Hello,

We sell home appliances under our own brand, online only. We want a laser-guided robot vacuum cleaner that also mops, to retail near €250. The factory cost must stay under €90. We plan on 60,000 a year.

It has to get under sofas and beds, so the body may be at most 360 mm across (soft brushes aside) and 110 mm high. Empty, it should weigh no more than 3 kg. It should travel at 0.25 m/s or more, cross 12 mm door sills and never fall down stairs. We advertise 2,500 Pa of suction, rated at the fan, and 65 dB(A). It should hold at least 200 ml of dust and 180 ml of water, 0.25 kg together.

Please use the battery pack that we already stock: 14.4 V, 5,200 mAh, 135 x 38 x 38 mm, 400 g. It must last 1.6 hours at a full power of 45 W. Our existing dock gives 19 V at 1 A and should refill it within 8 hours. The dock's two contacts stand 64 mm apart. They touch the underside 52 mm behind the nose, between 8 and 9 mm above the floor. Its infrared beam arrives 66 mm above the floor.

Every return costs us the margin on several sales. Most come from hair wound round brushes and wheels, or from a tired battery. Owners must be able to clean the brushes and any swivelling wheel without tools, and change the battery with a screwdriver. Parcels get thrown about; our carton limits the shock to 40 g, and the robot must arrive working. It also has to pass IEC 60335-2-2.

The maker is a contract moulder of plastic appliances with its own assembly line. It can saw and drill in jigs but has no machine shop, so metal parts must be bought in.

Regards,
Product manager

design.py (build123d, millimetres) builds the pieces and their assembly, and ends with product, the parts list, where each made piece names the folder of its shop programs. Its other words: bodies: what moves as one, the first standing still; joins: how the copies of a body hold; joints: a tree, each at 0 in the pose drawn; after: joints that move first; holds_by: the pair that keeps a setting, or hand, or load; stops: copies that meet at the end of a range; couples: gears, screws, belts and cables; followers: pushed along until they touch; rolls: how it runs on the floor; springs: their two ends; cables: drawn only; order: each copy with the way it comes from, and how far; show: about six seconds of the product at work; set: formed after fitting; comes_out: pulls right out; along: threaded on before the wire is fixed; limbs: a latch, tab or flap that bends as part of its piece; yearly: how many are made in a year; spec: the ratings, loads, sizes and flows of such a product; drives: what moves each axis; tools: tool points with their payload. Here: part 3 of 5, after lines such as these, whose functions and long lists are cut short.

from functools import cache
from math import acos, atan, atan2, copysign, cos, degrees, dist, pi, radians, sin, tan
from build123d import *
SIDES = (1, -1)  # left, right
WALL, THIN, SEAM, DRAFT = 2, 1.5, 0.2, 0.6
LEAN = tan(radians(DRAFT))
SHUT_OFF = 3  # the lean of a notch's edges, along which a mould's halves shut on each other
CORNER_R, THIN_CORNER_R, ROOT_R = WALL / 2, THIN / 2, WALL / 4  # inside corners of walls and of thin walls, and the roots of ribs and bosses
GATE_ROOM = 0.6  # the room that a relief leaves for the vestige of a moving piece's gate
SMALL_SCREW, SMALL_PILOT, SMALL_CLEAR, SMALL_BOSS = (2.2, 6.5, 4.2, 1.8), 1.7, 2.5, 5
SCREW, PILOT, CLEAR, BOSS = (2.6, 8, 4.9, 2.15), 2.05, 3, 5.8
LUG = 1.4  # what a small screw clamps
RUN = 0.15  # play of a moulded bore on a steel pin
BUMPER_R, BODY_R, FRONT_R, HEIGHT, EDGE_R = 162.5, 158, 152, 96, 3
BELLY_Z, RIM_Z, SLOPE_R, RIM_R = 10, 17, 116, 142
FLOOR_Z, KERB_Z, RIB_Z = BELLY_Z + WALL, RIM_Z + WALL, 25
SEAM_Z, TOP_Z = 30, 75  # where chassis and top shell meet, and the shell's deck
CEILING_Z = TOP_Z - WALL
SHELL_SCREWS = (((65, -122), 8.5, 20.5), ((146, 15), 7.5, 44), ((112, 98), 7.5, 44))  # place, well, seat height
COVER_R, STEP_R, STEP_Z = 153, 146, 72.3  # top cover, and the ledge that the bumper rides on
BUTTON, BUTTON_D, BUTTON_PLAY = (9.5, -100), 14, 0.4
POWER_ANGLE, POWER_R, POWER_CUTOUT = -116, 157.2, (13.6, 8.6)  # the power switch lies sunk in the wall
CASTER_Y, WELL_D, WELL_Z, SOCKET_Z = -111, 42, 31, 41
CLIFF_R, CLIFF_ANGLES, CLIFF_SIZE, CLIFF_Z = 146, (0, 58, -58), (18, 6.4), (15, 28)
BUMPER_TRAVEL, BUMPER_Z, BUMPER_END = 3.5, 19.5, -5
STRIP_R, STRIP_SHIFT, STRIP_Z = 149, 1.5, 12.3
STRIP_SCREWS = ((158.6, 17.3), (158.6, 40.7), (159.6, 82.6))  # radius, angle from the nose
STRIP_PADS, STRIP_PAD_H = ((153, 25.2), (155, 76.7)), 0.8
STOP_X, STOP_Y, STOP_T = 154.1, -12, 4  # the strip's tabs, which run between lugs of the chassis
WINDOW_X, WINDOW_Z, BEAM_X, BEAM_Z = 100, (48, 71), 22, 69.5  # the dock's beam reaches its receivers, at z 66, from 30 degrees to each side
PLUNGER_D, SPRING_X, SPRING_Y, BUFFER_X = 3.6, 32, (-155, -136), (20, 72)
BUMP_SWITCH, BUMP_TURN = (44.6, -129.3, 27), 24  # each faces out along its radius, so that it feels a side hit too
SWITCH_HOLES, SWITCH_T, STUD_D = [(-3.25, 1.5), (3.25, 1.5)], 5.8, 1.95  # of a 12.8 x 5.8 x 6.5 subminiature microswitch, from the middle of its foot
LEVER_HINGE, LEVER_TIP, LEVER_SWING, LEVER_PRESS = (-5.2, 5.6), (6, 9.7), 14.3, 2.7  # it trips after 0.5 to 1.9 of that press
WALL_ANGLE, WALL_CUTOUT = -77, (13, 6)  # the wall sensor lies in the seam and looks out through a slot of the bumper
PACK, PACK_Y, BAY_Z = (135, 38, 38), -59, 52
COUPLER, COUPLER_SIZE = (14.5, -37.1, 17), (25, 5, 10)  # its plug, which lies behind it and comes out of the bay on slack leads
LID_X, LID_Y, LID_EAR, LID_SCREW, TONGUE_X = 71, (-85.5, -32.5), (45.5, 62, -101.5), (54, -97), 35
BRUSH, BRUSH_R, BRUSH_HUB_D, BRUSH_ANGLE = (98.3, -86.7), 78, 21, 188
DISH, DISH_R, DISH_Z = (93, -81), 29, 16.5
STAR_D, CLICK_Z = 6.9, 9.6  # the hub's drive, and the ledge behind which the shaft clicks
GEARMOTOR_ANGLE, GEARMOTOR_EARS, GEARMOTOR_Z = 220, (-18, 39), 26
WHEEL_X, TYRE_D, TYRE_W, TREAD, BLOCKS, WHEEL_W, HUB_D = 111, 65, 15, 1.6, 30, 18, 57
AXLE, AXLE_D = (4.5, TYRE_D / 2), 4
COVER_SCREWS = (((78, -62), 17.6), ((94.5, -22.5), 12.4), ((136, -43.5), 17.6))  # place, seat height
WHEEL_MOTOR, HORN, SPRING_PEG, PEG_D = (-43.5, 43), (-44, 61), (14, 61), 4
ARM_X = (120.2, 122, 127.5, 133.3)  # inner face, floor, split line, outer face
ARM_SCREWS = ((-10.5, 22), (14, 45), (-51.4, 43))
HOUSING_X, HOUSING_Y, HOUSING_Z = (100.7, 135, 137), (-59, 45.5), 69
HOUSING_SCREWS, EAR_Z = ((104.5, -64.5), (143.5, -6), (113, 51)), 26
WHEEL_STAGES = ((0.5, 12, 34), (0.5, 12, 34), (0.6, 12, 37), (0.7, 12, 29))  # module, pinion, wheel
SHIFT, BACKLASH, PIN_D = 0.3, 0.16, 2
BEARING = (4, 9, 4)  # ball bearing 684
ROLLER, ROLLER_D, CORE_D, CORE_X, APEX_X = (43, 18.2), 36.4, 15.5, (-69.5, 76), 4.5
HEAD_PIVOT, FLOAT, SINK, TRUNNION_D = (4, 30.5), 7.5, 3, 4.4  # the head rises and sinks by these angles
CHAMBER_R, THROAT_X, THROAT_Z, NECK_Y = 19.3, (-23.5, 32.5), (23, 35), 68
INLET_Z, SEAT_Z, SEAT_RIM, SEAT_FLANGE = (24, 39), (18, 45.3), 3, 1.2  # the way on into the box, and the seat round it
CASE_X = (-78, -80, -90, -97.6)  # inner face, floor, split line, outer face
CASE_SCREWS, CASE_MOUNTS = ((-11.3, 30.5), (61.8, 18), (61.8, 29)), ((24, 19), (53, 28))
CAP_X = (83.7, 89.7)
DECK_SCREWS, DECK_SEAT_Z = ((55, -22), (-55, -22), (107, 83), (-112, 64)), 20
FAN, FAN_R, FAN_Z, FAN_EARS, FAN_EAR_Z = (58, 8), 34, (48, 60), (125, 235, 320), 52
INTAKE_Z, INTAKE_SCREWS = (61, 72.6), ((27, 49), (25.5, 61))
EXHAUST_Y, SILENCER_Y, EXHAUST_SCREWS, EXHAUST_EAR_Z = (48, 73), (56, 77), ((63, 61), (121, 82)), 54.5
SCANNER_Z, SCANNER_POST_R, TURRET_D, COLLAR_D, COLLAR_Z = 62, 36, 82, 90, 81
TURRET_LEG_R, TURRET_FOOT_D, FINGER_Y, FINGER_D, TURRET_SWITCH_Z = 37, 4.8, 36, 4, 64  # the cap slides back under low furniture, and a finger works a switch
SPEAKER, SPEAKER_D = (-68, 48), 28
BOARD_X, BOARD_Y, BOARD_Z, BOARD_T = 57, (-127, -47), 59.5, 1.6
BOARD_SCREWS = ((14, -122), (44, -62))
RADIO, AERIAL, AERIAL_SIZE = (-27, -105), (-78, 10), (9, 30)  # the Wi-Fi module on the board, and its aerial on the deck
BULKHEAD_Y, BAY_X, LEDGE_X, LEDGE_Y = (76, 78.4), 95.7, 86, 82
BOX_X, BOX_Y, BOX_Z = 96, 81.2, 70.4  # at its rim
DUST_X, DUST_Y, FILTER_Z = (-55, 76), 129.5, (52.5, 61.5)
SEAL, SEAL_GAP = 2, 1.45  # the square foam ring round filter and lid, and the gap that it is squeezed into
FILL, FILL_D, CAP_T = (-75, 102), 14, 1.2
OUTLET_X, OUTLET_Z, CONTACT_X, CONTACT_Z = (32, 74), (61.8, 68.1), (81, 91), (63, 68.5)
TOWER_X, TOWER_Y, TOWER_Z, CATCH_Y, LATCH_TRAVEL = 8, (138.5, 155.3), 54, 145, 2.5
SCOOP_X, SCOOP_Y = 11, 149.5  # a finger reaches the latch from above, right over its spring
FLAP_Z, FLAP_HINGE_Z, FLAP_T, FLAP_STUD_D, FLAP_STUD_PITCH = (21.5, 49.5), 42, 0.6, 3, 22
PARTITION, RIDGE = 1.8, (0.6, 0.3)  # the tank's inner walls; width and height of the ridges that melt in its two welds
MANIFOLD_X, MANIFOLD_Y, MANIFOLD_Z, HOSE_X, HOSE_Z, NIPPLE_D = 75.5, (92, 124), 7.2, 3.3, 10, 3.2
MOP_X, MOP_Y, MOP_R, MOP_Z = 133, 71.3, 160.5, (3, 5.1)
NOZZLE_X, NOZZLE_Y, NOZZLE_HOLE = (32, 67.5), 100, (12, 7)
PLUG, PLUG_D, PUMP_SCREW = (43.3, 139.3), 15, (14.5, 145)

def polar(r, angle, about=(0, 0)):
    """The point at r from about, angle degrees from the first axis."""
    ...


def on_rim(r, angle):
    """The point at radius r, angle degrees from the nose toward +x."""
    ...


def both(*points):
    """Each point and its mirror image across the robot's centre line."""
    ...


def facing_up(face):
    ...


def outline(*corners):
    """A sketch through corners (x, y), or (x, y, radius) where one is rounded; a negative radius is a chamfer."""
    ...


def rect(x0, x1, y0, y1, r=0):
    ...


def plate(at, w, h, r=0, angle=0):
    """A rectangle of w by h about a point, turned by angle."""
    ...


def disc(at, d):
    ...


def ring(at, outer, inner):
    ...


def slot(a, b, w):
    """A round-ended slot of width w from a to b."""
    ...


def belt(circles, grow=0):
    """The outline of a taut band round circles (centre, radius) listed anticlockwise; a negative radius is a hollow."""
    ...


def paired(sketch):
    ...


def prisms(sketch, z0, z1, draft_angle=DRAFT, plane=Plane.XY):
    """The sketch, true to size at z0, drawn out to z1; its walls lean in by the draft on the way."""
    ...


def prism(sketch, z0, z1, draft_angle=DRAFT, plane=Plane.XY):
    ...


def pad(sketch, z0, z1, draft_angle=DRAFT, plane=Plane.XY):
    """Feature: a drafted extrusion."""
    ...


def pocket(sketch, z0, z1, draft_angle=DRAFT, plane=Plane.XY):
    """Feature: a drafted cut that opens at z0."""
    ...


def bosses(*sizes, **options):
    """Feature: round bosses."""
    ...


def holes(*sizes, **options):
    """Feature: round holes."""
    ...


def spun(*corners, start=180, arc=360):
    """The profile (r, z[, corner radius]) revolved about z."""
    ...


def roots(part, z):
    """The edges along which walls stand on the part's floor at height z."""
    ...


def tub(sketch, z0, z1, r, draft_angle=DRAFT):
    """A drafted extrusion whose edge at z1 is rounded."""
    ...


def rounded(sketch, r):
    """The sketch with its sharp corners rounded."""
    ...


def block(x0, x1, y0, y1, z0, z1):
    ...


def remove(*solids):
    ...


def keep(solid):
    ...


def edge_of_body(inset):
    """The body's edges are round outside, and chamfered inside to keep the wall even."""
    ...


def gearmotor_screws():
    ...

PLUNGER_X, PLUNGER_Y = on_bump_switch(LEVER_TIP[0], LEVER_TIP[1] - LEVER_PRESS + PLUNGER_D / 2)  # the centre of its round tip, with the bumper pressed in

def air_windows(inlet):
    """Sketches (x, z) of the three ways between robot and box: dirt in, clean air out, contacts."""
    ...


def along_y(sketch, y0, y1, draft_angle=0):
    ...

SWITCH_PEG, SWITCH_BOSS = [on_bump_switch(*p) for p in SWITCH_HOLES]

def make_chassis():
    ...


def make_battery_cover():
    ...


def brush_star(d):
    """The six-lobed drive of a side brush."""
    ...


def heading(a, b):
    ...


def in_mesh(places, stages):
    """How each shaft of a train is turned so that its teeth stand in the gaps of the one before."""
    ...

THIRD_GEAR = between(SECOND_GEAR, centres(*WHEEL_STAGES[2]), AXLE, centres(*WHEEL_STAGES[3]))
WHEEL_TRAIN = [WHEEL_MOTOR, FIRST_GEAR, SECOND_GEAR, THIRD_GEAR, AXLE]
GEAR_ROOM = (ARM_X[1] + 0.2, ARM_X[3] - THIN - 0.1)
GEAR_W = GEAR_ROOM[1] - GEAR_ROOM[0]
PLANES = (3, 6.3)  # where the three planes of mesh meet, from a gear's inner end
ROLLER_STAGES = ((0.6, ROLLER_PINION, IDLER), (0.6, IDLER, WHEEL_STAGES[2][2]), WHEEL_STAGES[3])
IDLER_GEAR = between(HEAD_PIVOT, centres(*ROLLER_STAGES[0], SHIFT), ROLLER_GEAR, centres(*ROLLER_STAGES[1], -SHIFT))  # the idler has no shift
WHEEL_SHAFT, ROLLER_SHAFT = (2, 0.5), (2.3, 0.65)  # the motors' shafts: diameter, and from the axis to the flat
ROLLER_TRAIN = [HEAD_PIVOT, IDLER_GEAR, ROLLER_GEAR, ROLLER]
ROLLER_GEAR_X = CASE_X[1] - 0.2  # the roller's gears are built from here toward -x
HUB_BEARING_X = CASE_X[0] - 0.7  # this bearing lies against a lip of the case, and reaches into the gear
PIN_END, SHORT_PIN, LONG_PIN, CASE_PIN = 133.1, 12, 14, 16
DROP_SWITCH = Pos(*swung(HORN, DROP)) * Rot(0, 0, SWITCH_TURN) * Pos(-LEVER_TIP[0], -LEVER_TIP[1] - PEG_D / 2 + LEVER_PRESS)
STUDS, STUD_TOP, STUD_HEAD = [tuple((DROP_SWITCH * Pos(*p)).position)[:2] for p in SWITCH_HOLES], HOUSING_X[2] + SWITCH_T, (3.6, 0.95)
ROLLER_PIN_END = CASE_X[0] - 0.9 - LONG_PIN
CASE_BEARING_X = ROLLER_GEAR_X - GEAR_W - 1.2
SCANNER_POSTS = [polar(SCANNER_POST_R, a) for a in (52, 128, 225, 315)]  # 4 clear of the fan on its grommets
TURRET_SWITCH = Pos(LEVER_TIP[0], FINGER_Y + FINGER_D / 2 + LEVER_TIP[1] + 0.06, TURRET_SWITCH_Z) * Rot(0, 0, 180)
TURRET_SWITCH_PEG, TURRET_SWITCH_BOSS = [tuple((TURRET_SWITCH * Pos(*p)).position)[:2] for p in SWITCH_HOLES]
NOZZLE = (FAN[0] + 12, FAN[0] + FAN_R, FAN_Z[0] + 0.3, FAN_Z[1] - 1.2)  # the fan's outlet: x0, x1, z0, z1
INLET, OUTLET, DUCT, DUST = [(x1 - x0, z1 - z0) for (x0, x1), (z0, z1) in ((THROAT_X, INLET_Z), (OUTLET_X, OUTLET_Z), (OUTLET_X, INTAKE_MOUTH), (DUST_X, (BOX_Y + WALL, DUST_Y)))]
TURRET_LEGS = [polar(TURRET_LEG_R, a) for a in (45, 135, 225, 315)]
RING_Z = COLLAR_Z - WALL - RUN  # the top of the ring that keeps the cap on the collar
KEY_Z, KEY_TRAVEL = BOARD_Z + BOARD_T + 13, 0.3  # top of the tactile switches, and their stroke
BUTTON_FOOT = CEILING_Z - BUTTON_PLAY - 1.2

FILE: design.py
def make_button():
    """It lies on its switch's stem, and its flange keeps it under the shell."""
    r, top, flange = BUTTON_D / 2, TOP_Z + WALL + 0.3, CEILING_Z - BUTTON_PLAY
    with BuildPart() as button:
        add(spun((r - 1.3, BUTTON_FOOT), (r + 1.3, BUTTON_FOOT), (r + 1.3, flange), (r, flange), (r - 0.05, top, 0.8), (0, top), (0, top - 1.6), (r - 1.35, top - 1.6)))
        bosses([(0, 0)], 5.8, top - 1, KEY_Z - 2.5)
        holes([(0, 0)], 3.5 + RUN, KEY_Z - 2.5, KEY_Z, 0.3)
    return button.part


# ---------------------------------------------------------------- bumper
STRIP_SCREW_PLACES = both(*[on_rim(r, a) for r, a in STRIP_SCREWS])
STRIP_BOSS_Z = BUMPER_Z + 6.3


def bumper_face(z, inset=0):
    return BUMPER_R - inset - (z - BUMPER_Z) * LEAN, z


def window_band(grow=0, proud=0):
    """The window; grown and standing proud, the cut for its bed."""
    z0, z1, back = WINDOW_Z[0] - grow, WINDOW_Z[1] + grow, BUMPER_R - 1.85 - grow
    band = spun((back, z0), bumper_face(z0, -proud), bumper_face(z1, -proud), (back + 0.2, z1), start=200, arc=140)
    return band & prism(rect(-WINDOW_X - grow, WINDOW_X + grow, -250, 0), z0 - 1, HEIGHT)


def window_opening():
    return rect(-BEAM_X - 7, BEAM_X + 7, WINDOW_Z[0] + 4, BEAM_Z, 3)

def sensor_hole():
    """Long enough for the wall sensor to see out over the bumper's whole travel."""
    return plate((on_rim(BUMPER_R - 1, WALL_ANGLE)[1] - BUMPER_TRAVEL / 2, SEAM_Z), WALL_CUTOUT[0] + BUMPER_TRAVEL + 1.5, WALL_CUTOUT[1] + 1, 2)


def make_bumper():
    top, (z0, z1) = TOP_Z - 0.3, WINDOW_Z
    section = [bumper_face(BUMPER_Z), (*bumper_face(top), EDGE_R), (STEP_R + BUMPER_TRAVEL + 0.2, top), (STEP_R + BUMPER_TRAVEL + 0.2, STEP_Z + 0.15),
               (*bumper_face(STEP_Z - 0.1, WALL), edge_of_body(WALL)), bumper_face(BUMPER_Z, WALL)]
    backing = spun(bumper_face(z0 - 3, 1), bumper_face(z0 - 1, 3.4), (BUMPER_R - 3.7, z1 + 1.6), bumper_face(z1 + 1.6, 1), start=200, arc=140)
    with BuildPart() as bumper:
        add(spun(*section, start=170, arc=200))
        remove(block(-200, 200, BUMPER_END, 50, 0, HEIGHT))
        # Behind it: screw bosses, the window's bed, spring seats, the plungers that work the switches and the ribs that end its travel
        add(backing & block(-WINDOW_X - 2, WINDOW_X + 2, -200, 0, 0, HEIGHT))
        fillet(bumper.edges(Select.NEW).sort_by(SortBy.LENGTH)[-2:].sort_by(Axis.Z)[-1], CORNER_R)
        within = spun((0, BUMPER_Z), bumper_face(BUMPER_Z, 0.8), bumper_face(top, 0.8), (0, top), start=90)
        inside = prisms([slot(p, (p[0] * 1.03, p[1] * 1.03), 4.6) for p in STRIP_SCREW_PLACES], STRIP_BOSS_Z, BUMPER_Z)
        inside += along_y([disc(p, 4.6) for p in both((SPRING_X, SEAM_Z))], -165, SPRING_Y[0] + 3.5, DRAFT)
        inside += along_y([disc(p, 7.4) for p in both((SPRING_X, SEAM_Z))], -165, SPRING_Y[0], DRAFT)
        r, tip = PLUNGER_D / 2, BUMPER_TRAVEL - PLUNGER_Y - PLUNGER_D / 2
        inside += [Pos(x, 0, z) * Rot(90, 0, 0) * spun((0, tip), (r, tip, r - 0.2), (r + 0.3, 165), (0, 165)) for x, z in both((PLUNGER_X, SEAM_Z))]
        pressed_on = prism(disc((0, -BUMPER_TRAVEL), 2 * FRONT_R), 0, HEIGHT, 0)
        inside += [rib - pressed_on for rib in along_y([plate(p, 1.4, 7) for p in both(*[(x, SEAM_Z) for x in BUFFER_X])], -165, -130, DRAFT)]
        add([s & within for s in inside])
        holes(STRIP_SCREW_PLACES, SMALL_PILOT, BUMPER_Z, STRIP_BOSS_Z, 0.3)
        remove(window_band(0.05, 1), *along_y(window_opening(), -170, -120))
        pocket(sensor_hole(), -170, -150, 0, Plane.YZ)
    return bumper.part


def make_bumper_window():
    with BuildPart() as window:
        add(window_band())
    return window.part


def make_bumper_strip():
    inner, outer, seat = STRIP_R - STRIP_SHIFT - 1, BUMPER_R - 1.9, BUMPER_Z - LUG
    under = [(inner, STRIP_Z - 0.4), (outer, 17.4)]
    tip = outline((-200, -200), (200, -200), (200, -12), (161.6, -12), (160.8, -3, 20), (158.4, 3, 1.5), (154.5, 2.6, 2), (150.8, -3, 8), (148.6, -14), (100, -14),
                  (-100, -14), (-148.6, -14), (-150.8, -3, 8), (-154.5, 2.6, 2), (-158.4, 3, 1.5), (-160.8, -3, 20), (-161.6, -12), (-200, -12))
    # The pads lie on the strip's slope and are bevelled all round, so that it rides up a step
    slope = heading(*under)
    pads = [Pos(*on_rim(r, side * a), under[0][1] + (r - inner) * tan(radians(slope))) * Rot(0, 0, side * a) * Rot(-slope, 0, 0) for r, a in STRIP_PADS for side in SIDES]
    gusset = outline((7, -STRIP_PAD_H), (16.5, 0.35), (16.5, 0.7), (7, 0.7))
    tab = outline((STOP_X, STOP_Y, -0.5), (157, STOP_Y), (157, STOP_Y + STOP_T), (STOP_X, STOP_Y + STOP_T))
    with BuildPart() as strip:
        add(spun(*under, (outer, BUMPER_Z), (156.4, BUMPER_Z), (155.9, 16.7), (inner, STRIP_Z + 1.5), start=170, arc=200))
        add([place * prism(plate((0, 0), 18, 10.6, 2.2), 0.4, -STRIP_PAD_H, 45) for place in pads])
        add([place * Rot(0, 0, end) * along_y(gusset, y - 0.55, y + 0.55)[0] for place in pads for end in (0, 180) for y in (-1.8, 1.8)])
        holes([(0, STRIP_SHIFT)], 2 * STRIP_R, 0, SEAM_Z)
        keep(prism(tip, BUMPER_Z, 0))
        add([t - spun((inner, 0), *[(r, z + 0.5) for r, z in under], (outer, 0), start=90) for t in prisms(paired(tab), 15, RIM_Z + 9)])
        pocket([plate(on_rim(148, 0), 25, 15, 2), *[plate(on_rim(148.5, a), 28.5, 15, 2, a) for a in (57, -57)],
                *[slot((x, -154), (x, -157.2), 2.2) for x in (8, -8)]], BELLY_Z, SEAM_Z)
        holes(STRIP_SCREW_PLACES, 4.6, STRIP_Z, seat, draft_angle=DRAFT)
        holes(STRIP_SCREW_PLACES, SMALL_CLEAR - 0.05, seat, BUMPER_Z, draft_angle=DRAFT)
    return strip.part


# ---------------------------------------------------------------- dust and water box, mop plate
BOX_R = BODY_R - 0.3
DRAIN, WIRE_WELL, WELD_STEP = (-60, MANIFOLD_Y[1] - 3.3), (82.3, 116), 0.6


def box_plan(inset=0):
    i = inset
    return (rect(i - BOX_X, BOX_X - i, BOX_Y + i, 200, 4 - i) & disc((0, 0), 2 * (BOX_R - i))).face()


def dust_plan(grow=0):
    return rect(DUST_X[0] - grow, DUST_X[1] + grow, BOX_Y + WALL - grow, DUST_Y + grow, max(3 + grow, 0.5))


def latch_way():
    return prism(rect(-6.15, 6.15, TOWER_Y[1] - 0.9, 200), BOX_Z - 4 - LATCH_TRAVEL, BOX_Z + 1, -SHUT_OFF)


def water_channels(grow):
    """The manifold's ways: from the drain to the pump, and from the pump to the nozzles."""
    w = 3.4 + 2 * grow
    return [slot((-NOZZLE_X[1] - 3, NOZZLE_Y), (NOZZLE_X[1] + 3, NOZZLE_Y), w + 3.4), slot((HOSE_X, NOZZLE_Y), (HOSE_X, DRAIN[1]), w), slot(DRAIN, (-HOSE_X, DRAIN[1]), w)]


FLAP_STUDS = [(sum(THROAT_X) / 2 + k * FLAP_STUD_PITCH, FLAP_Z[1] - 3) for k in (-1, 0, 1)]


def box_windows():
    return [*air_windows(rect(*THROAT_X, *INLET_Z, 3)), *[disc(p, FLAP_STUD_D) for p in FLAP_STUDS]]


def weld_ridge(opening, land, z):
    """An energy director of 84 degrees round an opening, along the middle of a land of that width."""
    (width, height), edge = RIDGE, opening.outer_wire()
    outer, inner = [facing_up(Face(edge.offset_2d((land + way * width) / 2))) for way in (1, -1)]
    return prism(outer, z, z + height, 42) - prism(inner, z, z + height, -42)


def lead_in(y):
    """The bevel on a lid's front edge, which finds the way under the top shell."""
    return prism(outline((y - 0.1, BOX_Z + 0.8), (y + 3, BOX_Z + WALL + 0.05), (y - 0.1, BOX_Z + WALL + 0.05)), -200, 200, 0, Plane.YZ)


def make_box():
    part, floor = PARTITION, FLOOR_Z + WALL
    water = box_plan(WALL) - rect(DUST_X[0] - part, 200, 0, DUST_Y + part, 4) - rect(DUST_X[1], 200, 0, 200) - rect(-TOWER_X - part, TOWER_X + part, TOWER_Y[0] - part, 200, 2)
    water, dry = rounded(water, WALL), rounded(box_plan(WALL) & rect(DUST_X[1] + part, 200, 0, 200), WALL)
    runners = outline(*[(side * (BOX_X - (BOX_Z - FLOOR_Z) * LEAN), FLOOR_Z, CORNER_R + WALL) for side in SIDES], (-BOX_X, BOX_Z), (BOX_X, BOX_Z))
    bevel = outline((BOX_Y, FLOOR_Z + 2.4), (BOX_Y, FLOOR_Z), (BOX_Y + 2.4, FLOOR_Z))
    tower = rect(-TOWER_X, TOWER_X, *TOWER_Y, 1)
    with BuildPart() as box:
        pad(box_plan(), BOX_Z, FLOOR_Z)
        keep(along_y(runners, 0, 200)[0])
        remove(*[tub(room, BOX_Z, floor, CORNER_R) for room in (dust_plan(), water, dry)], tub(tower, BOX_Z, TOWER_Z, THIN_CORNER_R),
               tub(rect(-TOWER_X, TOWER_X, TOWER_Y[0], TOWER_Y[1] - 0.4, 1.5), FLOOR_Z, TOWER_Z - WALL, THIN_CORNER_R))
        pocket(rect(-2.5, 2.5, TOWER_Y[0] + 0.3 - GATE_ROOM, TOWER_Y[0] + 1), BOX_Z, TOWER_Z + 6)  # the latch's gate runs in this flute
        pad([rect(x - 4, x + 4, y - 0.9, y + 0.9) for x in (DUST_X[0] + 3.3, DUST_X[1] - 3.3) for y in (92, 119)], floor - 0.5, FILTER_Z[0])
        fillet(box.edges(Select.NEW), ROOT_R)
        bosses([PLUG], 20, FLOOR_Z + 0.5, MOP_Z[0] + 1.2)
        fillet(roots(box.part, FLOOR_Z), CORNER_R)
        bosses(both(PUMP_SCREW), SMALL_BOSS + 0.6, floor - 0.5, 20)
        fillet(box.edges(Select.NEW), ROOT_R)
        add(weld_ridge(water, part, BOX_Z))
        bosses([(0, SCOOP_Y)], 4.4, TOWER_Z - 0.5, TOWER_Z + 3)
        holes([PLUG], PLUG_D, MOP_Z[0] + 1.2, floor + 1.2, 0.5)
        holes(both(PUMP_SCREW), SMALL_PILOT, FLOOR_Z, 18, 0.3)
        pocket(water_channels(THIN + 0.05), FLOOR_Z, FLOOR_Z + WELD_STEP, 0)  # locates the manifold for its weld
        holes([DRAIN], 3, FLOOR_Z, floor + 0.5)
        holes([WIRE_WELL], 5, FLOOR_Z, floor + 0.5, 0.5)
        remove(latch_way(), *along_y(box_windows(), BOX_Y - 1, BOX_Y + WALL + 0.7))
        remove(*[prism(bevel, side * (LEDGE_X - 6), side * 200, 0, Plane.YZ) for side in SIDES])  # these ride up onto the ledges
    return box.part


def inner_front(z):
    """The y of the inside of the box's front wall."""
    return BOX_Y + WALL + (BOX_Z - z) * LEAN


def make_inlet_flap():
    """Buttoned into the box's front wall. It hangs over the inlet and keeps the dirt in, until some 40 Pa of suction bend it open."""
    (z0, z1), root, r = FLAP_Z, FLAP_HINGE_Z + 1, FLAP_STUD_D / 2 + 0.1
    section = outline(*[(inner_front(z) + t, z) for t, z in ((0, z0), (FLAP_T, z0), (FLAP_T, root), (THIN, root + 1), (THIN, z1), (0, z1))])
    stud = spun((0, -0.3), (r, -0.3), (r, WALL), (r + 0.5, WALL), (r + 0.5, WALL + 0.3), (r - 0.4, WALL + 1.2), (0, WALL + 1.2))
    with BuildPart() as flap:
        pad(section, THROAT_X[0] - 2.5, THROAT_X[1] + 2.5, 0, Plane.YZ)
        add([Pos(x, inner_front(z), z) * Rot(90, 0, 0) * stud for x, z in FLAP_STUDS])
    return flap.part


def cap_plan(grow=0, tab=14):
    return belt([((0, 0), FILL_D / 2 + 2.5), ((0, tab), 4)], grow)


CAP_Z = BOX_Z + WALL - CAP_T
FILL_NECK_Z = CAP_Z - THIN  # water rises no higher than the filling neck's lower edge; 220 ml lie under it


def make_tank_lid():
    with BuildPart() as lid:
        pad(box_plan() - rect(*DUST_X, 0, DUST_Y, 3), BOX_Z, BOX_Z + WALL, 0)
        pad([rect(-BOX_X + WALL + 0.1, -BOX_X + 3.4, 88, 116), rect(BOX_X - 3.4, BOX_X - WALL - 0.1, 88, 116), *paired(rect(14, 48, DUST_Y + PARTITION + 0.1, DUST_Y + PARTITION + 1.4))], BOX_Z, BOX_Z - 2, 0)
        pocket([rect(-6.2, 6.2, CATCH_Y - 5.1, CATCH_Y + SEAM), rect(-TOWER_X, TOWER_X, SCOOP_Y, 200, 2)], BOX_Z - 1, TOP_Z, 0)
        remove(lead_in(BOX_Y))
        # The filling neck, in a hollow that takes the cap and a fingernail
        pad(Pos(*FILL) * cap_plan(1.8, 19), BOX_Z, FILL_NECK_Z, 0)
        pocket(Pos(*FILL) * cap_plan(0.3, 19), BOX_Z + WALL, CAP_Z, 0)
        holes([FILL], FILL_D, CAP_Z, FILL_NECK_Z, 0.5, DRAFT)
    return lid.part


def make_fill_cap():
    """A bead holds it behind the neck, and its vent lets air in as the pump draws water."""
    r, neck = FILL_D / 2 + 0.3, FILL_NECK_Z
    with BuildPart() as cap:
        pad(cap_plan(), CAP_Z, CAP_Z + CAP_T, 0)
        add(spun((r - 2, CAP_Z), (r, CAP_Z), (r, neck), (r + 0.3, neck - 0.4), (r - 0.7, neck - 1.6), (r - 2, neck - 1.6)))
        holes([(0, 0)], 1.3, CAP_Z, TOP_Z)
    return cap.part


def make_dust_lid():
    """Its skirt carries a seal and holds the filter down; a thumb lifts it by the lip at its front."""
    with BuildPart() as lid:
        pad(rect(DUST_X[0] + SEAM, DUST_X[1] - SEAM, BOX_Y, DUST_Y - SEAM, 3), BOX_Z, BOX_Z + WALL, 0)
        remove(lead_in(BOX_Y))
        add(prism(rect(-30, 10, BOX_Y - 2.4, BOX_Y + 6, 2), BOX_Z, BOX_Z + WALL, 0) - lead_in(BOX_Y - 2.4))
        pad(dust_plan(-SEAL_GAP) - dust_plan(-SEAL_GAP - 1.3), BOX_Z, FILTER_Z[1])
        pocket(rect(OUTLET_X[0] - 3, 90, 0, BOX_Y + 9), FILTER_Z[1] - 1, BOX_Z - SEAL - 0.2)
    return lid.part


def make_box_latch():
    """A finger presses it down and, hooked behind its lip, draws the box out."""
    (y0, y1), waist = TOWER_Y, BOX_Z - 4
    slider = rect(-TOWER_X + 0.3, TOWER_X - 0.3, y0 + 0.3, y1 - 0.3, 1)
    with BuildPart() as latch:
        pad([slider, rect(-5.9, 5.9, y1 - 2, BOX_R + 2.8, 1.2)], waist, BOX_Z)
        pad(slider, waist, TOWER_Z + 5)
        pad(rect(-5.9, 5.9, BOX_R + 0.4, BOX_R + 2.8, 1.1), BOX_Z, BOX_Z + 3, 0)
        pad(outline((CATCH_Y - 5, BOX_Z - 1), (CATCH_Y, BOX_Z - 1), (CATCH_Y, TOP_Z - 0.4), (CATCH_Y - 1.2, TOP_Z - 0.4), (CATCH_Y - 5, BOX_Z + 1.8)), -5.9, 5.9, 0, Plane.YZ)
        pocket(rect(-TOWER_X + 1.9, TOWER_X - 1.9, y0 + 1.9, y1 - 1.9, 1), TOWER_Z + 5, BOX_Z - WALL)
    return latch.part


def nipple_bores(y0, y1):
    return along_y([disc(p, 1.2) for p in both((HOSE_X, HOSE_Z))], y0, y1)


# The mop plate's four barbs click over the ends of two sprung bars of the manifold, 16 from their roots: 0.8 of catch strains them 1%
CLIP_X, CLIP_YS, CLIP_Z, CLIP_CATCH = MANIFOLD_X + 3.2, ((82.5, 87.5), (118.5, 123.5)), 9.7, 0.8


def make_manifold():
    y1, z0, floor = MANIFOLD_Y[1], MANIFOLD_Z, MANIFOLD_Z + THIN
    channels = water_channels(0)
    with BuildPart() as manifold:
        pad(rect(-CLIP_X, CLIP_X, LEDGE_Y, y1 + 3), z0, floor, 0)
        pad(water_channels(THIN), floor, FLOOR_Z + WELD_STEP)
        pad(rect(-2 * HOSE_X, 2 * HOSE_X + 0.3, DRAIN[1] - 4.2, y1 + 1), floor, FLOOR_Z, 0)
        fillet(roots(manifold.part, floor), ROOT_R)
        keep(prism(rect(-MANIFOLD_X, MANIFOLD_X, LEDGE_Y, y1 + 0.2, 3), z0, SEAM_Z, 0))
        add(weld_ridge((channels[0] + channels[1]).face(), THIN, FLOOR_Z + WELD_STEP) + weld_ridge(channels[2], THIN, FLOOR_Z + WELD_STEP))
        pad(paired(rect(CLIP_X - WALL, CLIP_X, CLIP_YS[0][0] - 0.3, CLIP_YS[1][1] + 0.3) + rect(MANIFOLD_X - 0.5, CLIP_X - 1, 101, 105)), z0, CLIP_Z, 0)
        pad(paired(rect(40, 70, LEDGE_Y, LEDGE_Y + THIN)), floor, FLOOR_Z, 0)
        add(along_y([disc(p, NIPPLE_D) for p in both((HOSE_X, HOSE_Z))], DRAIN[1], y1 + 5.5))
        remove(*[tub(channel, FLOOR_Z + 1, floor, ROOT_R) for channel in channels])
        remove(*nipple_bores(DRAIN[1], y1 + 6))
        pocket([slot((x - 2.2, NOZZLE_Y), (x + 2.2, NOZZLE_Y), 4.6) for x, _ in both(*[(x, 0) for x in NOZZLE_X])], z0, floor, 0)
    return manifold.part


def make_nozzle():
    """Squeezed in the manifold's floor between a flange and a bead."""
    def oval(w):
        return slot((-2.2, 0), (2.2, 0), w)

    floor = MANIFOLD_Z + THIN
    with BuildPart() as nozzle:
        pad(oval(4.8), MOP_Z[0] + 0.6, MANIFOLD_Z, 0)
        pad(oval(6.4), MANIFOLD_Z - 1, MANIFOLD_Z, 0)
        pad(oval(5.2), MANIFOLD_Z, floor, 0)
        pad(oval(5.8), floor, floor + 1, 15)
        pocket(oval(3), MOP_Z[0] + 0.6, MANIFOLD_Z - 0.5)
        holes([(0, 0)], 1.3, MANIFOLD_Z - 1, FLOOR_Z)  # the pump doses in bursts, when each hole drops 60 Pa, so that all four share the flow
    return nozzle.part


def make_tank_plug():
    """Closes the tank's drain hole."""
    r, z = PLUG_D / 2 + 0.35, MOP_Z[0]
    with BuildPart() as plug:
        add(spun((0, z + 0.2), (r - 3.6, z + 0.2, 7), (r - 0.5, z + 2.4), (r, z + 2.6), (r, FLOOR_Z + 0.8), (r - 0.7, FLOOR_Z + 1.6), (r - 2, FLOOR_Z + 1.6), (r - 2.1, z + 4), (r - 4, z + 2.6), (0, z + 2.6)))
        holes([(0, 0)], 2.5, z, z + 1.4)
    return plug.part


def mop_notch(grow=0):
    g = grow
    return outline((-23 - 0.7 * g, 136.8 - g, 4 + g), (0, 138.2 - g, 60), (23 + 0.7 * g, 136.8 - g, 4 + g), (40 + g, 175), (-40 - g, 175))


def pump_cover_plan(inset=0):
    return (mop_notch(-0.5 - inset) & disc((0, 0), 2 * (MOP_R - 0.7 - inset))).face()


def pump_cover_notches():
    """One way for both hoses and the pump's lead."""
    return prisms(rect(-6.3, 10.9, 130, 141), MOP_Z[0] + 4.8, FLOOR_Z + 1, -SHUT_OFF)


def make_pump_cover():
    z0, seat = MOP_Z[0] + 3, FLOOR_Z - LUG
    panel = (rect(-18, 18, 141.5, 170, 4) & disc((0, 0), 2 * (MOP_R - 1.4))).face()
    with BuildPart() as cover:
        pad(pump_cover_plan(), FLOOR_Z, z0 + 0.6)
        pad(panel, z0 + 0.6, z0 - 0.4, 0)
        remove(tub(rounded(pump_cover_plan(1.6), CORNER_R), FLOOR_Z, z0 + 1.8, THIN_CORNER_R))
        remove(*pump_cover_notches())
        bosses(both(PUMP_SCREW), 7.2, z0 + 1, FLOOR_Z)
        holes(both(PUMP_SCREW), 4.5, z0 - 1, seat, draft_angle=DRAFT)
        holes(both(PUMP_SCREW), SMALL_CLEAR, z0, FLOOR_Z)
        pocket([ring((0, 152), 8, 6.4), disc((0, 152), 1.4)], z0 - 0.4, z0, 0)
        holes(both((22.7, 149.8)), 4.4, z0 + 0.6, z0 + 0.8)
    return cover.part


def mop_plan():
    corner = (MOP_R ** 2 - MOP_X ** 2) ** 0.5
    sides = outline((-MOP_X, MOP_Y, 8), (-80.3, MOP_Y, 1.2), (-80.3, 77.1, 0.8), (97.8, 77.1, 0.8), (97.8, MOP_Y, 1.2), (MOP_X, MOP_Y, 8), (MOP_X, 200), (-MOP_X, 200))
    plan = ((sides & disc((0, 0), 2 * MOP_R)) - mop_notch()).face()
    plan = plan.fillet_2d(12, [v for v in plan.vertices() if abs(v.Y - corner) < 0.01])
    return facing_up(plan.fillet_2d(2.5, [v for v in plan.vertices() if v.Y > 155]))


def clip_profile():
    """A barb that slopes both ways, so that a hand pushes the plate on and pulls it off."""
    x, foot, tip, top = CLIP_X + 0.1, MOP_Z[1] - 0.5, CLIP_X - CLIP_CATCH, FLOOR_Z - 0.15
    return outline((x, foot), (x + 2.1, foot), (x + 2, top), (x, top), (tip, CLIP_Z + CLIP_CATCH + 0.1), (tip, CLIP_Z + CLIP_CATCH), (x, CLIP_Z - 0.1))


def make_mop_plate():
    """A cloth 3 thick on hook strips in its four hollows wipes the floor; the plate is drawn bare."""
    z0, z1 = MOP_Z
    outlets = [slot((x - 2.5, NOZZLE_Y), (x + 2.5, NOZZLE_Y), NOZZLE_HOLE[1]) for x, _ in both(*[(x, 0) for x in NOZZLE_X])]
    arcs = paired(outline((0, 0), on_rim(200, 136), on_rim(200, 167.5)))
    rim = (mop_plan() - disc((0, 0), 2 * MOP_R - 6)) + (mop_plan() & mop_notch(1.6))
    with BuildPart() as mop:
        pad(mop_plan(), z1, z0, 0)
        pad(rim, z1, MANIFOLD_Z, 0)
        pad([rect(-72, 72, y, y + 1.3) for y in (86, 120)], z1, MANIFOLD_Z, 0)
        add([s for ys in CLIP_YS for s in along_y(paired(clip_profile()), *ys)])
        pocket([arc - disc((0, 0), 2 * MOP_R - 3.4) for arc in arcs], z0, z0 + 1.4, 0)
        pocket(mop_notch(1.4), z0, z0 + 0.6, 0)
        pocket(paired([rect(37, 126.3, 79, 93.2, 0.8), plate((83.4, 119.5), 59, 14.5, 0.6, -35.5)]), z0, z0 + 0.6, 0)
        pocket([*outlets, disc(PLUG, 22.4), disc((-43.5, 144), 3.5)], z0, MANIFOLD_Z + 1, 0)
    return mop.part


# ---------------------------------------------------------------- springs and the main board
# Wire, outer diameter, active coils, free length, fitted length
# The wheel spring's hooks go round the pegs: inside its hooks it is 40.4 long, and 62.1 as fitted, which gives 10.5 N, or 7.1 N at the tyre.
# Both lengths stand here as drawn, between the pegs
HOOKED_LENGTH, ROUND_PEGS = 40.4, 2 * PEG_D + 0.3
WHEEL_SPRING = (0.8, 7, 36, round(HOOKED_LENGTH - ROUND_PEGS, 1), dist(HORN, SPRING_PEG) - PEG_D - 0.2)
BUMPER_SPRING = (0.5, 7, 8, 23, SPRING_Y[1] - SPRING_Y[0])
LATCH_SPRING = (0.6, 7, 6, 18, BOX_Z - WALL - TOWER_Z)
WHEEL_SPRING_X = 128


def coil(wire, outer, _coils, _free, fitted):
    with BuildPart() as spring:
        pad(ring((0, 0), outer, outer - 2 * wire), 0, fitted, 0)
    return spring.part


def make_wheel_spring():
    return coil(*WHEEL_SPRING)


def make_bumper_spring():
    return coil(*BUMPER_SPRING)


def make_latch_spring():
    return coil(*LATCH_SPRING)


BOARD_CORNER, BOARD_HOLE = 3, 2.5
# Series of side-entry headers: pitch, width beyond the outer pins, depth, height, and from the board's edge to the pins and to the mouth
PH, XH, MICRO_LATCH = "JST PH", "JST XH", "Molex Micro-Latch"
SERIES = {PH: (2, 3.9, 7.6, 4.8, 6.25, 0), XH: (2.5, 4.9, 11.5, 6.1, 9.2, 0), MICRO_LATCH: (2, 4, 7.3, 4.8, 6.25, 0.25)}
# Sockets along the board's edges: place, the way that the mouth faces, poles, series. Each kind of load and supply has a plug of its own, so no lead fits where it does harm
SOCKETS = {
    "battery": ((-26, BOARD_Y[1]), 90, 5, XH), "power switch": ((-41.5, BOARD_Y[1]), 90, 4, XH),
    "roller": ((-12, BOARD_Y[1]), 90, 4, MICRO_LATCH), "scanner": ((1.5, BOARD_Y[1]), 90, 6, MICRO_LATCH),
    "speaker": ((13, BOARD_Y[1]), 90, 2, PH), "turret": ((20.5, BOARD_Y[1]), 90, 2, PH), "fan": ((39, BOARD_Y[1]), 90, 5, PH),
    "left pad": ((43, BOARD_Y[0]), 270, 2, MICRO_LATCH), "right pad": ((-43, BOARD_Y[0]), 270, 2, PH), "nose cliff": ((28, BOARD_Y[0]), 270, 4, PH),
    "box": ((BOARD_X, -57), 0, 3, MICRO_LATCH), "wall": ((-BOARD_X, -56), 180, 4, PH),
    **{f"{hand} {name}": ((side * BOARD_X, y), 90 - 90 * side, poles, PH) for hand, side in (("left", 1), ("right", -1))
       for name, y, poles in (("bumper", -112, 2), ("brush", -103, 3), ("cliff", -92.5, 4), ("wheel", -78.5, 6), ("drop", -66.5, 2))},
}
BOARD_TOP, PLUG_OUT = BOARD_Z + BOARD_T, 2.6


def make_main_board():
    with BuildPart() as board:
        pad(rect(-BOARD_X, BOARD_X, *BOARD_Y, BOARD_CORNER), 0, BOARD_T, 0)
        holes(both(*BOARD_SCREWS), BOARD_HOLE, 0, BOARD_T)
    return board.part


# ---------------------------------------------------------------- bought parts
def screw(d, length, head_d, head_h, point=0.8):
    """A pan head with a cross recess; point: the length of its tip, in diameters."""
    r = head_d / 2
    with BuildPart() as part:
        add(spun((0, -length), (d * (0.1 if point > 0.5 else 0.38), -length), (d / 2, point * d - length), (d / 2, 0), (r, 0), (r, 0.5 * head_h), (0.66 * r, head_h), (0, head_h)))
        pocket(plate((0, 0), 0.56 * head_d, 0.13 * head_d) + plate((0, 0), 0.13 * head_d, 0.56 * head_d), head_h, 0.45 * head_h, 0)
    return part.part


def revolved(*profile):
    with BuildPart() as part:
        add(spun(*profile))
    return part.part


def dowel(length):
    r = PIN_D / 2
    return revolved((0, 0), (r - 0.2, 0), (r, 0.2), (r, length - 0.2), (r - 0.2, length), (0, length))


def tube(outer, inner, length):
    return revolved((inner / 2, 0), (outer / 2, 0), (outer / 2, length), (inner / 2, length))


def caster_pin():
    with BuildPart() as pin:
        add(dowel(30))
        bosses([(0, 0)], PIN_D + 0.06, 27.8, 29.8, 0)
    return pin.part


def grip_ring():
    with BuildPart() as clip:
        pad(ring((0, 0), 4.6, 3.7) - rect(-0.85, 0.85, 0, 5), 0, 0.45, 0)
    return clip.part


WHEEL_MOTOR_SIZE, ROLLER_MOTOR_SIZE, MOTOR_THREAD = (24.4, 30.8), (27.7, 38), 3.8  # sizes 370 and 385


def armature(shaft, size, nose, seat, *tail):
    """An armature on its shaft; the shaft has a flat from the pinion's seat to its nose."""
    r, (d, length) = shaft[0] / 2, size
    with BuildPart() as part:
        add(spun((0, nose), (r - 0.2, nose), (r, nose - 0.2), (r, -4.2), (d / 2 - 4.4, -4.2), (d / 2 - 4.4, 3.2 - length), (r, 3.2 - length), *tail))
        remove(block(shaft[1], 2, -2, 2, seat, nose))
    return part.part


def wheel_motor():
    """The shaft points along +z; a Hall board sits on the tail."""
    d, length = WHEEL_MOTOR_SIZE
    with BuildPart() as motor:
        add(spun((0, 1.5), (3.2, 1.5), (3.2, 0), (d / 2, 0, -0.7), (d / 2, -length), (3.2, -length), (3.2, -length - 1), (0, -length - 1)))
        bosses([(0, 0)], 22, -length - 1, -length - 2.2, 0)
        pad(rect(-12.5, -7.5, -6, 6), -length - 2.2, -length - 6.5, 0)
        holes([(0, 0)], 2.06, 1.5, -length - 2.2)
        holes([(0, 0)], d - 8, -4, 3 - length)
        holes([(0, 8.5), (0, -8.5)], 3, 0, -MOTOR_THREAD)
    return motor.part


def wheel_motor_rotor():
    tail, nose = -WHEEL_MOTOR_SIZE[1] - 2.7, GEAR_ROOM[0] + PLANES[0] - ARM_X[0]
    return armature(WHEEL_SHAFT, WHEEL_MOTOR_SIZE, nose, nose - PLANES[0] + 0.3, (1, tail), (6.5, tail), (6.5, tail - 2.5), (0, tail - 2.5))


def roller_motor():
    d, length = ROLLER_MOTOR_SIZE
    with BuildPart() as motor:
        add(spun((0, 2), (5, 2), (5, 0), (d / 2, 0, -0.8), (d / 2, -length), (4, -length), (4, -length - 2), (0, -length - 2)))
        pad([plate((x, 0), 0.6, 3) for x in (-10, 10)], -length, -length - 3.5, 0)
        holes([(0, 0)], 2.36, 2, -length - 1)
        holes([(0, 0)], d - 8, -4, 3 - length)
        holes([(0, 8), (0, -8)], 2.5, 0, -MOTOR_THREAD)
    return motor.part


def roller_motor_rotor():
    nose, tail = CASE_X[0] - ROLLER_GEAR_X + GEAR_W + 0.3, -ROLLER_MOTOR_SIZE[1] - 0.9
    return armature(ROLLER_SHAFT, ROLLER_MOTOR_SIZE, nose, CASE_X[0] - ROLLER_GEAR_X + PLANES[1] - 0.15, (1.15, tail), (0, tail))


GEARMOTOR_CAN, GEARMOTOR_TOP = 21, 55


def gearmotor():
    """Built about its output, with the motor toward +x."""
    with BuildPart() as unit:
        pad(belt([((0, 0), 14), ((GEARMOTOR_CAN, 0), 13.4)]), KERB_Z + 0.3, 32, 0)
        bosses([(0, 0)], 26, KERB_Z + 0.3, DISH_Z + 0.6, 0)
        pad(slot(*[(r, 0) for r in GEARMOTOR_EARS], 7), GEARMOTOR_Z, GEARMOTOR_Z + WALL, 0)
        add(Pos(GEARMOTOR_CAN, 0) * spun((0, 32), (12.2, 32), (12.2, GEARMOTOR_TOP - 2, -0.7), (3.2, GEARMOTOR_TOP - 2), (3.2, GEARMOTOR_TOP), (0, GEARMOTOR_TOP)))
        holes([(r, 0) for r in GEARMOTOR_EARS], CLEAR, GEARMOTOR_Z, 32)
        holes([(0, 0)], 8.1, DISH_Z, 30)
    return unit.part


def gearmotor_shaft():
    """Its slit end has two barbs that slope both ways, so the brush clicks on and pulls off."""
    r, tip = STAR_D / 2, CLICK_Z - 2
    barb = outline((2, tip), (r - 0.3, tip), (r + 0.35, CLICK_Z - 0.6), (r + 0.35, CLICK_Z - 0.4), (r - 0.15, CLICK_Z + 0.15), (2, CLICK_Z + 0.15))
    with BuildPart() as shaft:
        bosses([(0, 0)], 8, DISH_Z, 29.9, 0)
        pad(brush_star(STAR_D - RUN), DISH_Z, tip, 0)
        add(along_y(paired(barb), -0.55, 0.55))
        pocket(rect(-1.2, 1.2, -5, 5), tip, DISH_Z, 0)
    return shaft.part


FAN_MOTOR = (26, 34)  # diameter, and the height of its lower end


def fan_housing():
    """Built about its axis; the inlet faces up and the outlet to the rear."""
    (z0, z1), (x0, x1, n0, n1), mouth = FAN_Z, NOZZLE, EXHAUST_Y[0] + THIN - FAN[1]
    ears = [polar(FAN_R + 5, a) for a in FAN_EARS]
    with BuildPart() as fan:
        bosses([(0, 0)], 2 * FAN_R, z0, z1, 0)
        pad(rect(x0 - FAN[0], x1 - FAN[0] - 0.2, 0, mouth), n0, n1, 0)
        bosses([(0, 0)], FAN_MOTOR[0], z0, FAN_MOTOR[1], 0)
        pad([slot(p, polar(FAN_R - 2, a), 8.6) for p, a in zip(ears, FAN_EARS)], FAN_EAR_Z + 1.2, FAN_EAR_Z + 2.8, 0)
        holes([(0, 0)], 2 * FAN_R - 2.6, z0 + 1.3, z1 - 1.3)
        pocket(rect(x0 - FAN[0] + 1.2, x1 - FAN[0] - 1.5, 5, mouth), n0 + 1.2, n1 - 1.2, 0)
        holes([(0, 0)], 24, z1, z1 - 2)
        holes([(0, 0)], 3.06, z0 + 2, FAN_MOTOR[1] + 1)
        holes(ears, 4.8, FAN_EAR_Z, z1)
    return fan.part


def fan_impeller():
    z0 = FAN_Z[0] + 1.8
    with BuildPart() as impeller:
        add(spun((0, FAN_MOTOR[1] + 1.1), (1.5, FAN_MOTOR[1] + 1.1), (1.5, z0), (30, z0), (30, z0 + 1), (5, z0 + 1), (2, z0 + 4), (0, z0 + 4)))
        pad([slot(polar(12.5, a), polar(29, a - 48), 0.9) for a in range(0, 360, 40)], z0 + 1, z0 + 7, 0)
        pad(ring((0, 0), 60, 24), z0 + 7, z0 + 8, 0)
    return impeller.part


def grommet():
    return revolved((1.75, 0), (3.6, 0), (3.6, 1.2), (2.4, 1.2), (2.4, 2.8), (3.6, 2.8), (3.6, 4), (1.75, 4))


SCANNER_TOP = CEILING_Z - 2


def scanner_base():
    with BuildPart() as base:
        pad(belt([((0, 0), 32.5), ((-47, 0), 13.5)]), SCANNER_Z, SCANNER_TOP, 0)
        pad([slot(p, (0.8 * p[0], 0.8 * p[1]), 7) for p in SCANNER_POSTS], SCANNER_Z, SCANNER_Z + WALL, 0)
        bosses([(-47, 0)], 24.4, SCANNER_Z, SCANNER_Z - 12.5, 0)
        holes(SCANNER_POSTS, 5.6, SCANNER_TOP, SCANNER_Z + WALL)
        holes(SCANNER_POSTS, CLEAR, SCANNER_Z, SCANNER_TOP)
        holes([(0, 0)], 30.08, SCANNER_TOP, SCANNER_Z + 2)
    return base.part

def scanner_head():
    top = HEIGHT - 4
    with BuildPart() as head:
        add(spun((0, SCANNER_Z + 2.1), (15, SCANNER_Z + 2.1), (15, SCANNER_TOP + 0.5), (29, SCANNER_TOP + 0.5), (28.5, top, -1.3), (0, top)))
        remove(*along_y([disc((-11, 86), 6.5), disc((11, 86), 8.5)], -30, -21))
    return head.part


def battery():
    length, width, height = PACK
    with BuildPart() as pack:
        pad(plate((0, height / 2), width, height, 9), -length / 2, length / 2, 0, Plane.YZ)
    return pack.part


def battery_coupler():
    length, depth, height = COUPLER_SIZE
    with BuildPart() as coupler:
        pad(plate((0, 0), length, depth, 0.5), -height / 2, height / 2, 0)
        pocket(rect(-3, 3, depth / 2 - 0.8, depth), -2, 2, 0)
    return coupler.part


def microswitch():
    """Lies flat, its lever toward +y and its terminals toward -y."""
    with BuildPart() as switch:
        pad(rect(-6.4, 6.4, 0, 6.5), 0, SWITCH_T, 0)
        pad([rect(x - 0.45, x + 0.45, -3, 0) for x in (-5, 0, 5)], 2.4, 3.4, 0)
        holes(SWITCH_HOLES, 2.1, 0, SWITCH_T)
        pocket(Pos(*LEVER_HINGE) * (disc((0, 0), 1.26) + rect(-0.25, 0.55, 0, 1) + outline((0, -0.3), (6.2, -2), (6.2, 0.21), (0, 0.21))), 0.87, 4.93, 0)
    return switch.part


def microswitch_lever():
    (u, v), (x, y) = LEVER_HINGE, LEVER_TIP
    with BuildPart() as lever:
        pad([outline((u - 0.2, v), (u + 0.2, v), (u + 0.2, 7.03), (x + 1.66, y + 0.04), (x + 1.6, y + 0.33), (u - 0.2, 7.25)), disc(LEVER_HINGE, 1.2), rect(u, u + 6, v - 0.2, v + 0.2)], 0.9, 4.9, 0)
    return lever.part


POWER_DEPTH = 11.2


def power_switch():
    """Faces -y, with its seat at y = 0."""
    w, h = POWER_CUTOUT
    with BuildPart() as switch:
        add(along_y(plate((0, 0), w + 1.6, h + 1.8, 0.8), -0.9, -0.05))
        add(along_y(plate((0, 0), w - 0.1, h - 0.1), -0.05, POWER_DEPTH))
        add(along_y(plate((0, 0), w + 1.6, h - 2), 1.55, 4.2))
        pad(outline((-5, -0.8), (-5, -1.1), (0, -1.1), (5, -2), (5, -0.8)), -3, 3, 0)
    return switch.part


def cliff_sensor():
    """An emitter and a receiver that look down through the window."""
    z0, z1 = CLIFF_Z
    with BuildPart() as sensor:
        pad(plate((0, 0), 15.65, 4.05, -0.3), z1 + 1.2, z0 + 4)
        pad(plate((0, 0), 17, 5), z1 + 1.2, z1 + 2.8, 0)
        bosses([(-4.4, 0), (4.4, 0)], 3, z0 + 4, z0 + 2.3, 0)
    return sensor.part


def wall_sensor():
    """Built along z from the wall's outer face; its neck lies in a notch, between two flanges."""
    w, h = WALL_CUTOUT
    with BuildPart() as sensor:
        pad(plate((0, 0), w + 2, h + 2, 1), 0.05, 0.9, 0)
        pad(plate((0, 0), w - 0.1, h - 0.1), 0.05, -2.3, 0)
        pad(plate((0, 0), w + 3, h + 3, 1), -2.3, -6.3, 0)
    return sensor.part


def speaker():
    r = SPEAKER_D / 2
    return revolved((0, 3), (r - 3, 0.8), (r - 2.5, 0), (r, 0), (r, 2.6), (8, 4), (8, 6.5), (0, 6.5))


def aerial():
    with BuildPart() as foil:
        pad(plate((0, 0), *AERIAL_SIZE, 1), 0, 0.6, 0)
    return foil.part


def tactile_switch():
    with BuildPart() as switch:
        pad(plate((0, 0), 6, 6), 0, 3.6, 0)
        holes([(0, 0)], 3.56, 3.6, 2)
        holes([(0, 0)], 4.6, 2, 1 - KEY_TRAVEL)
    return switch.part


def tactile_stem():
    top = KEY_Z - BOARD_TOP
    return revolved((0, 1), (2.2, 1), (2.2, 2), (1.75, 2), (1.75, top - 0.2), (1.55, top), (0, top))


def socket(poles, series):
    """A side-entry header with its plug in, built from the board's edge; the mouth faces +x."""
    pitch, ends, depth, height, _, mouth = SERIES[series]
    width = (poles - 1) * pitch + ends
    with BuildPart() as part:
        pad(rect(-mouth - depth, -mouth, -width / 2, width / 2), 0, height, 0)
        pad(rect(-mouth, PLUG_OUT, 0.5 - width / 2, width / 2 - 0.5), 0.5, height - 0.5, 0)
        pocket(rect(-4, 0, -0.8, 0.8), height, height - 0.6, 0)
    return part.part


def contact_block(pins):
    """Four poles, pushed into a wall from behind; built along z from that wall's back, with spring pins that stand out, drawn as pressed in by half their stroke of 2."""
    w, h = CONTACT_X[1] - CONTACT_X[0], CONTACT_Z[1] - CONTACT_Z[0]
    with BuildPart() as part:
        pad(plate((0, 0), w - 0.1, h - 0.1), 0, 1.5, 0)
        pad(plate((0, 0), w + 2, h + 2), 0, -3, 0)
        bosses([(x, 0) for x in (-3.75, -1.25, 1.25, 3.75)], 1.5, 1.5, pins, 0)
    return part.part


def air_filter():
    z0, z1 = FILTER_Z
    with BuildPart() as cassette:
        pad(dust_plan(-0.45) - dust_plan(-3), z0, z1 - SEAL, 0)
        pad(dust_plan(-SEAL_GAP) - dust_plan(-3), z1 - SEAL, z1, 0)
        pad([rect(x - 0.4, x + 0.4, BOX_Y + 4, DUST_Y - 2) for x in range(DUST_X[0] + 6, DUST_X[1] - 4, 4)], z0 + 0.5, z1 - 0.5, 0)
        # A bar across it carries a fin, by which two fingers lift it out
        x, y = sum(DUST_X) / 2, DUST_Y - DUST[1] / 2
        pad(plate((x, y), DUST[0] - 4, 3), z1 - 3, z1, 0)
        pad(plate((x, y), 30, 1.8), z1, BOX_Z - 2, 0)
        pad(plate((x, y), 30, 3), BOX_Z - 2, BOX_Z - 0.5, 0)
    return cassette.part


PUMP_Y, PUMP_Z = sum(TOWER_Y) / 2, (MOP_Z[0] + 4.8, TOWER_Z - WALL)


def pump():
    with BuildPart() as unit:
        pad(plate((0, PUMP_Y), 14.6, 14.6, 3), PUMP_Z[0], 28, 0)
        pad(disc((0, PUMP_Y), 13.6), 28, PUMP_Z[1], 0)
        add(along_y([disc(p, NIPPLE_D) for p in both((HOSE_X, HOSE_Z))], PUMP_Y - 7, PUMP_Y - 13))
        remove(*nipple_bores(PUMP_Y - 13, PUMP_Y - 4), *along_y(slot((-HOSE_X, HOSE_Z), (HOSE_X, HOSE_Z), 1.2), PUMP_Y - 5.5, PUMP_Y - 4))
    return unit.part


HOSE_Y = (MANIFOLD_Y[1] + 0.5, PUMP_Y - 7.5)


# ---------------------------------------------------------------- places
HANDS = (("left", 1), ("right", -1))
UPSIDE_DOWN = Rot(180, 0, 0)
ACROSS = Plane.YZ.location  # turns a piece that is sketched in (y, z) into the robot


def across(point, x, side=1, turn=0):
    """A place at (y, z) whose axis runs along the robot's x; side -1 gives its twin on the right."""
    return ACROSS * Pos(*point, side * x) * Rot(0, 0, turn) * (Location() if side > 0 else UPSIDE_DOWN)


def from_above(points, z):
    return [Pos(*p, z) for p in points]


def from_below(points, z):
    return [Pos(*p, z) * UPSIDE_DOWN for p in points]


def facing_front(x, y, z, lean=0):
    """A place whose z points to the nose, leaning with a wall's draft."""
    return Pos(x, y, z) * Rot(90 + lean, 0, 0)


def on_bulkhead(xs, zs, face):
    """The middle of a window, on the bulkhead's front (0) or rear (1) face; z points away from the wall."""
    z, way = sum(zs) / 2, 1 - 2 * face
    return Pos(sum(xs) / 2, BULKHEAD_Y[face] + way * (z - FLOOR_Z) * LEAN, z) * Rot(way * (90 - DRAFT), 0, 0)


SMALL_SCREWS = {
    **{f"{hand} arm": [across(p, ARM_X[2] + LUG, side) for p in ARM_SCREWS] for hand, side in HANDS},
    "case": [across(p, -CASE_X[1], -1) for p in CASE_MOUNTS],
    "case lid": [across(p, LUG - CASE_X[2], -1) for p in CASE_SCREWS],
    "pump": from_below(both(PUMP_SCREW), FLOOR_Z - LUG),
    "strip": from_below(STRIP_SCREW_PLACES, BUMPER_Z - LUG),
    "board": from_above(both(*BOARD_SCREWS), BOARD_TOP),
    "turret": from_below(TURRET_LEGS, RING_Z - LUG),
    "wheel covers": [place for at, seat in COVER_SCREWS for place in from_below(both(at), seat)],
    "battery": from_below(both(LID_SCREW), FLOOR_Z),
}
SCREWS = {
    "gearmotors": from_above(gearmotor_screws(), GEARMOTOR_Z + WALL),
    "wheels": from_above(both(*HOUSING_SCREWS), EAR_Z + WALL),
    "deck": from_above(DECK_SCREWS, DECK_SEAT_Z + WALL),
    "exhaust": from_above(EXHAUST_SCREWS, EXHAUST_EAR_Z + THIN),
    "intake": from_above(INTAKE_SCREWS, INTAKE_Z[0] + THIN),
    "scanner": from_above(SCANNER_POSTS, SCANNER_Z + WALL),
    "shell": [place for at, _, seat in SHELL_SCREWS for place in from_below(both(at), seat)],
}
BEARINGS = {
    **{hand: [across(AXLE, x, side) for x in (ARM_X[0] - 8.2, ARM_X[1] - BEARING[2])] for hand, side in HANDS},
    "roller": [across(ROLLER, -CASE_BEARING_X, -1), across(ROLLER, CAP_X[0] + 0.6)],
}
SHORT_PINS = {hand: [across(p, PIN_END - SHORT_PIN, side) for p in WHEEL_TRAIN[1:3]] for hand, side in HANDS}
LONG_PINS = {**{hand: [across(THIRD_GEAR, PIN_END - LONG_PIN, side)] for hand, side in HANDS}, "roller": [across(IDLER_GEAR, ROLLER_PIN_END)]}
HUB_BEARING_PLACE = across(ROLLER, -HUB_BEARING_X, -1)
WHEEL_TURNS = in_mesh(WHEEL_TRAIN, WHEEL_STAGES)
ROLLER_TURNS = in_mesh(ROLLER_TRAIN[::-1], [(m, b, a) for m, a, b in ROLLER_STAGES[::-1]])[::-1]
ON_ROLLER = across(ROLLER, APEX_X)
BRUSHES = [Pos(*p) * Rot(0, 0, a) for p, a in zip(both(BRUSH), (BRUSH_ANGLE, 180 - BRUSH_ANGLE))]
GEARMOTORS = [Pos(*p) * Rot(0, 0, a) for p, a in zip(both(BRUSH), (GEARMOTOR_ANGLE, 180 - GEARMOTOR_ANGLE))]
CLIFFS = [Pos(*on_rim(CLIFF_R, a)) * Rot(0, 0, a) for a in CLIFF_ANGLES]
SWITCHES = [ACROSS * Pos(0, 0, HOUSING_X[2]) * DROP_SWITCH, ACROSS * Pos(0, 0, -STUD_TOP) * DROP_SWITCH,
            Pos(BUMP_SWITCH[0], BUMP_SWITCH[1], BUMP_SWITCH[2] + SWITCH_T) * Rot(0, 0, BUMP_TURN) * UPSIDE_DOWN,
            Pos(-BUMP_SWITCH[0], *BUMP_SWITCH[1:]) * Rot(0, 0, 180 - BUMP_TURN), TURRET_SWITCH]
SWITCH_SCREWS = from_above(both(SWITCH_BOSS), BUMP_SWITCH[2] + SWITCH_T) + from_above([TURRET_SWITCH_BOSS], TURRET_SWITCH_Z + SWITCH_T)
POWER_SWITCH = Pos(*on_rim(POWER_R, POWER_ANGLE), SEAM_Z) * Rot(0, 0, POWER_ANGLE)
WALL_PLACE = Pos(*on_rim(FRONT_R, WALL_ANGLE), SEAM_Z) * Rot(0, 0, WALL_ANGLE) * Rot(90, 0, 0)
SOCKET_KINDS = {**{f"Socket {poles}": (poles, PH) for poles in range(2, 7)}, "Switch socket": (4, XH), "Battery socket": (5, XH),
                "Dock socket": (2, MICRO_LATCH), "Box socket": (3, MICRO_LATCH), "Roller socket": (4, MICRO_LATCH), "Scanner socket": (6, MICRO_LATCH)}


def socket_places(kind):
    return [Pos(*at, BOARD_TOP) * Rot(0, 0, way) for at, way, *size in SOCKETS.values() if tuple(size) == SOCKET_KINDS[kind]]


def all_of(table):
    return [place for places in table.values() for place in places]


def wheel_gears(shaft):
    return [across(WHEEL_TRAIN[shaft], GEAR_ROOM[0], side, WHEEL_TURNS[shaft]) for side in SIDES]


def roller_gear(shaft):
    return across(ROLLER_TRAIN[shaft], -ROLLER_GEAR_X, -1, ROLLER_TURNS[shaft])


def each(places, piece):
    return [place * piece for place in places]


def sockets(kind):
    return each(socket_places(kind), socket(*SOCKET_KINDS[kind]))


if __name__ == "__main__":
    here, caster = Location(), Pos(0, CASTER_Y)
    motors = [across(WHEEL_MOTOR, ARM_X[0], side) for side in SIDES]
    wheels = [across(AXLE, WHEEL_X, side) for side in SIDES]
    roller_drive = across(HEAD_PIVOT, -CASE_X[0], -1)
    assembly = Compound(children=[
        here * make_chassis(),  # Chassis-1
        here * make_battery_cover(),  # Battery cover-1
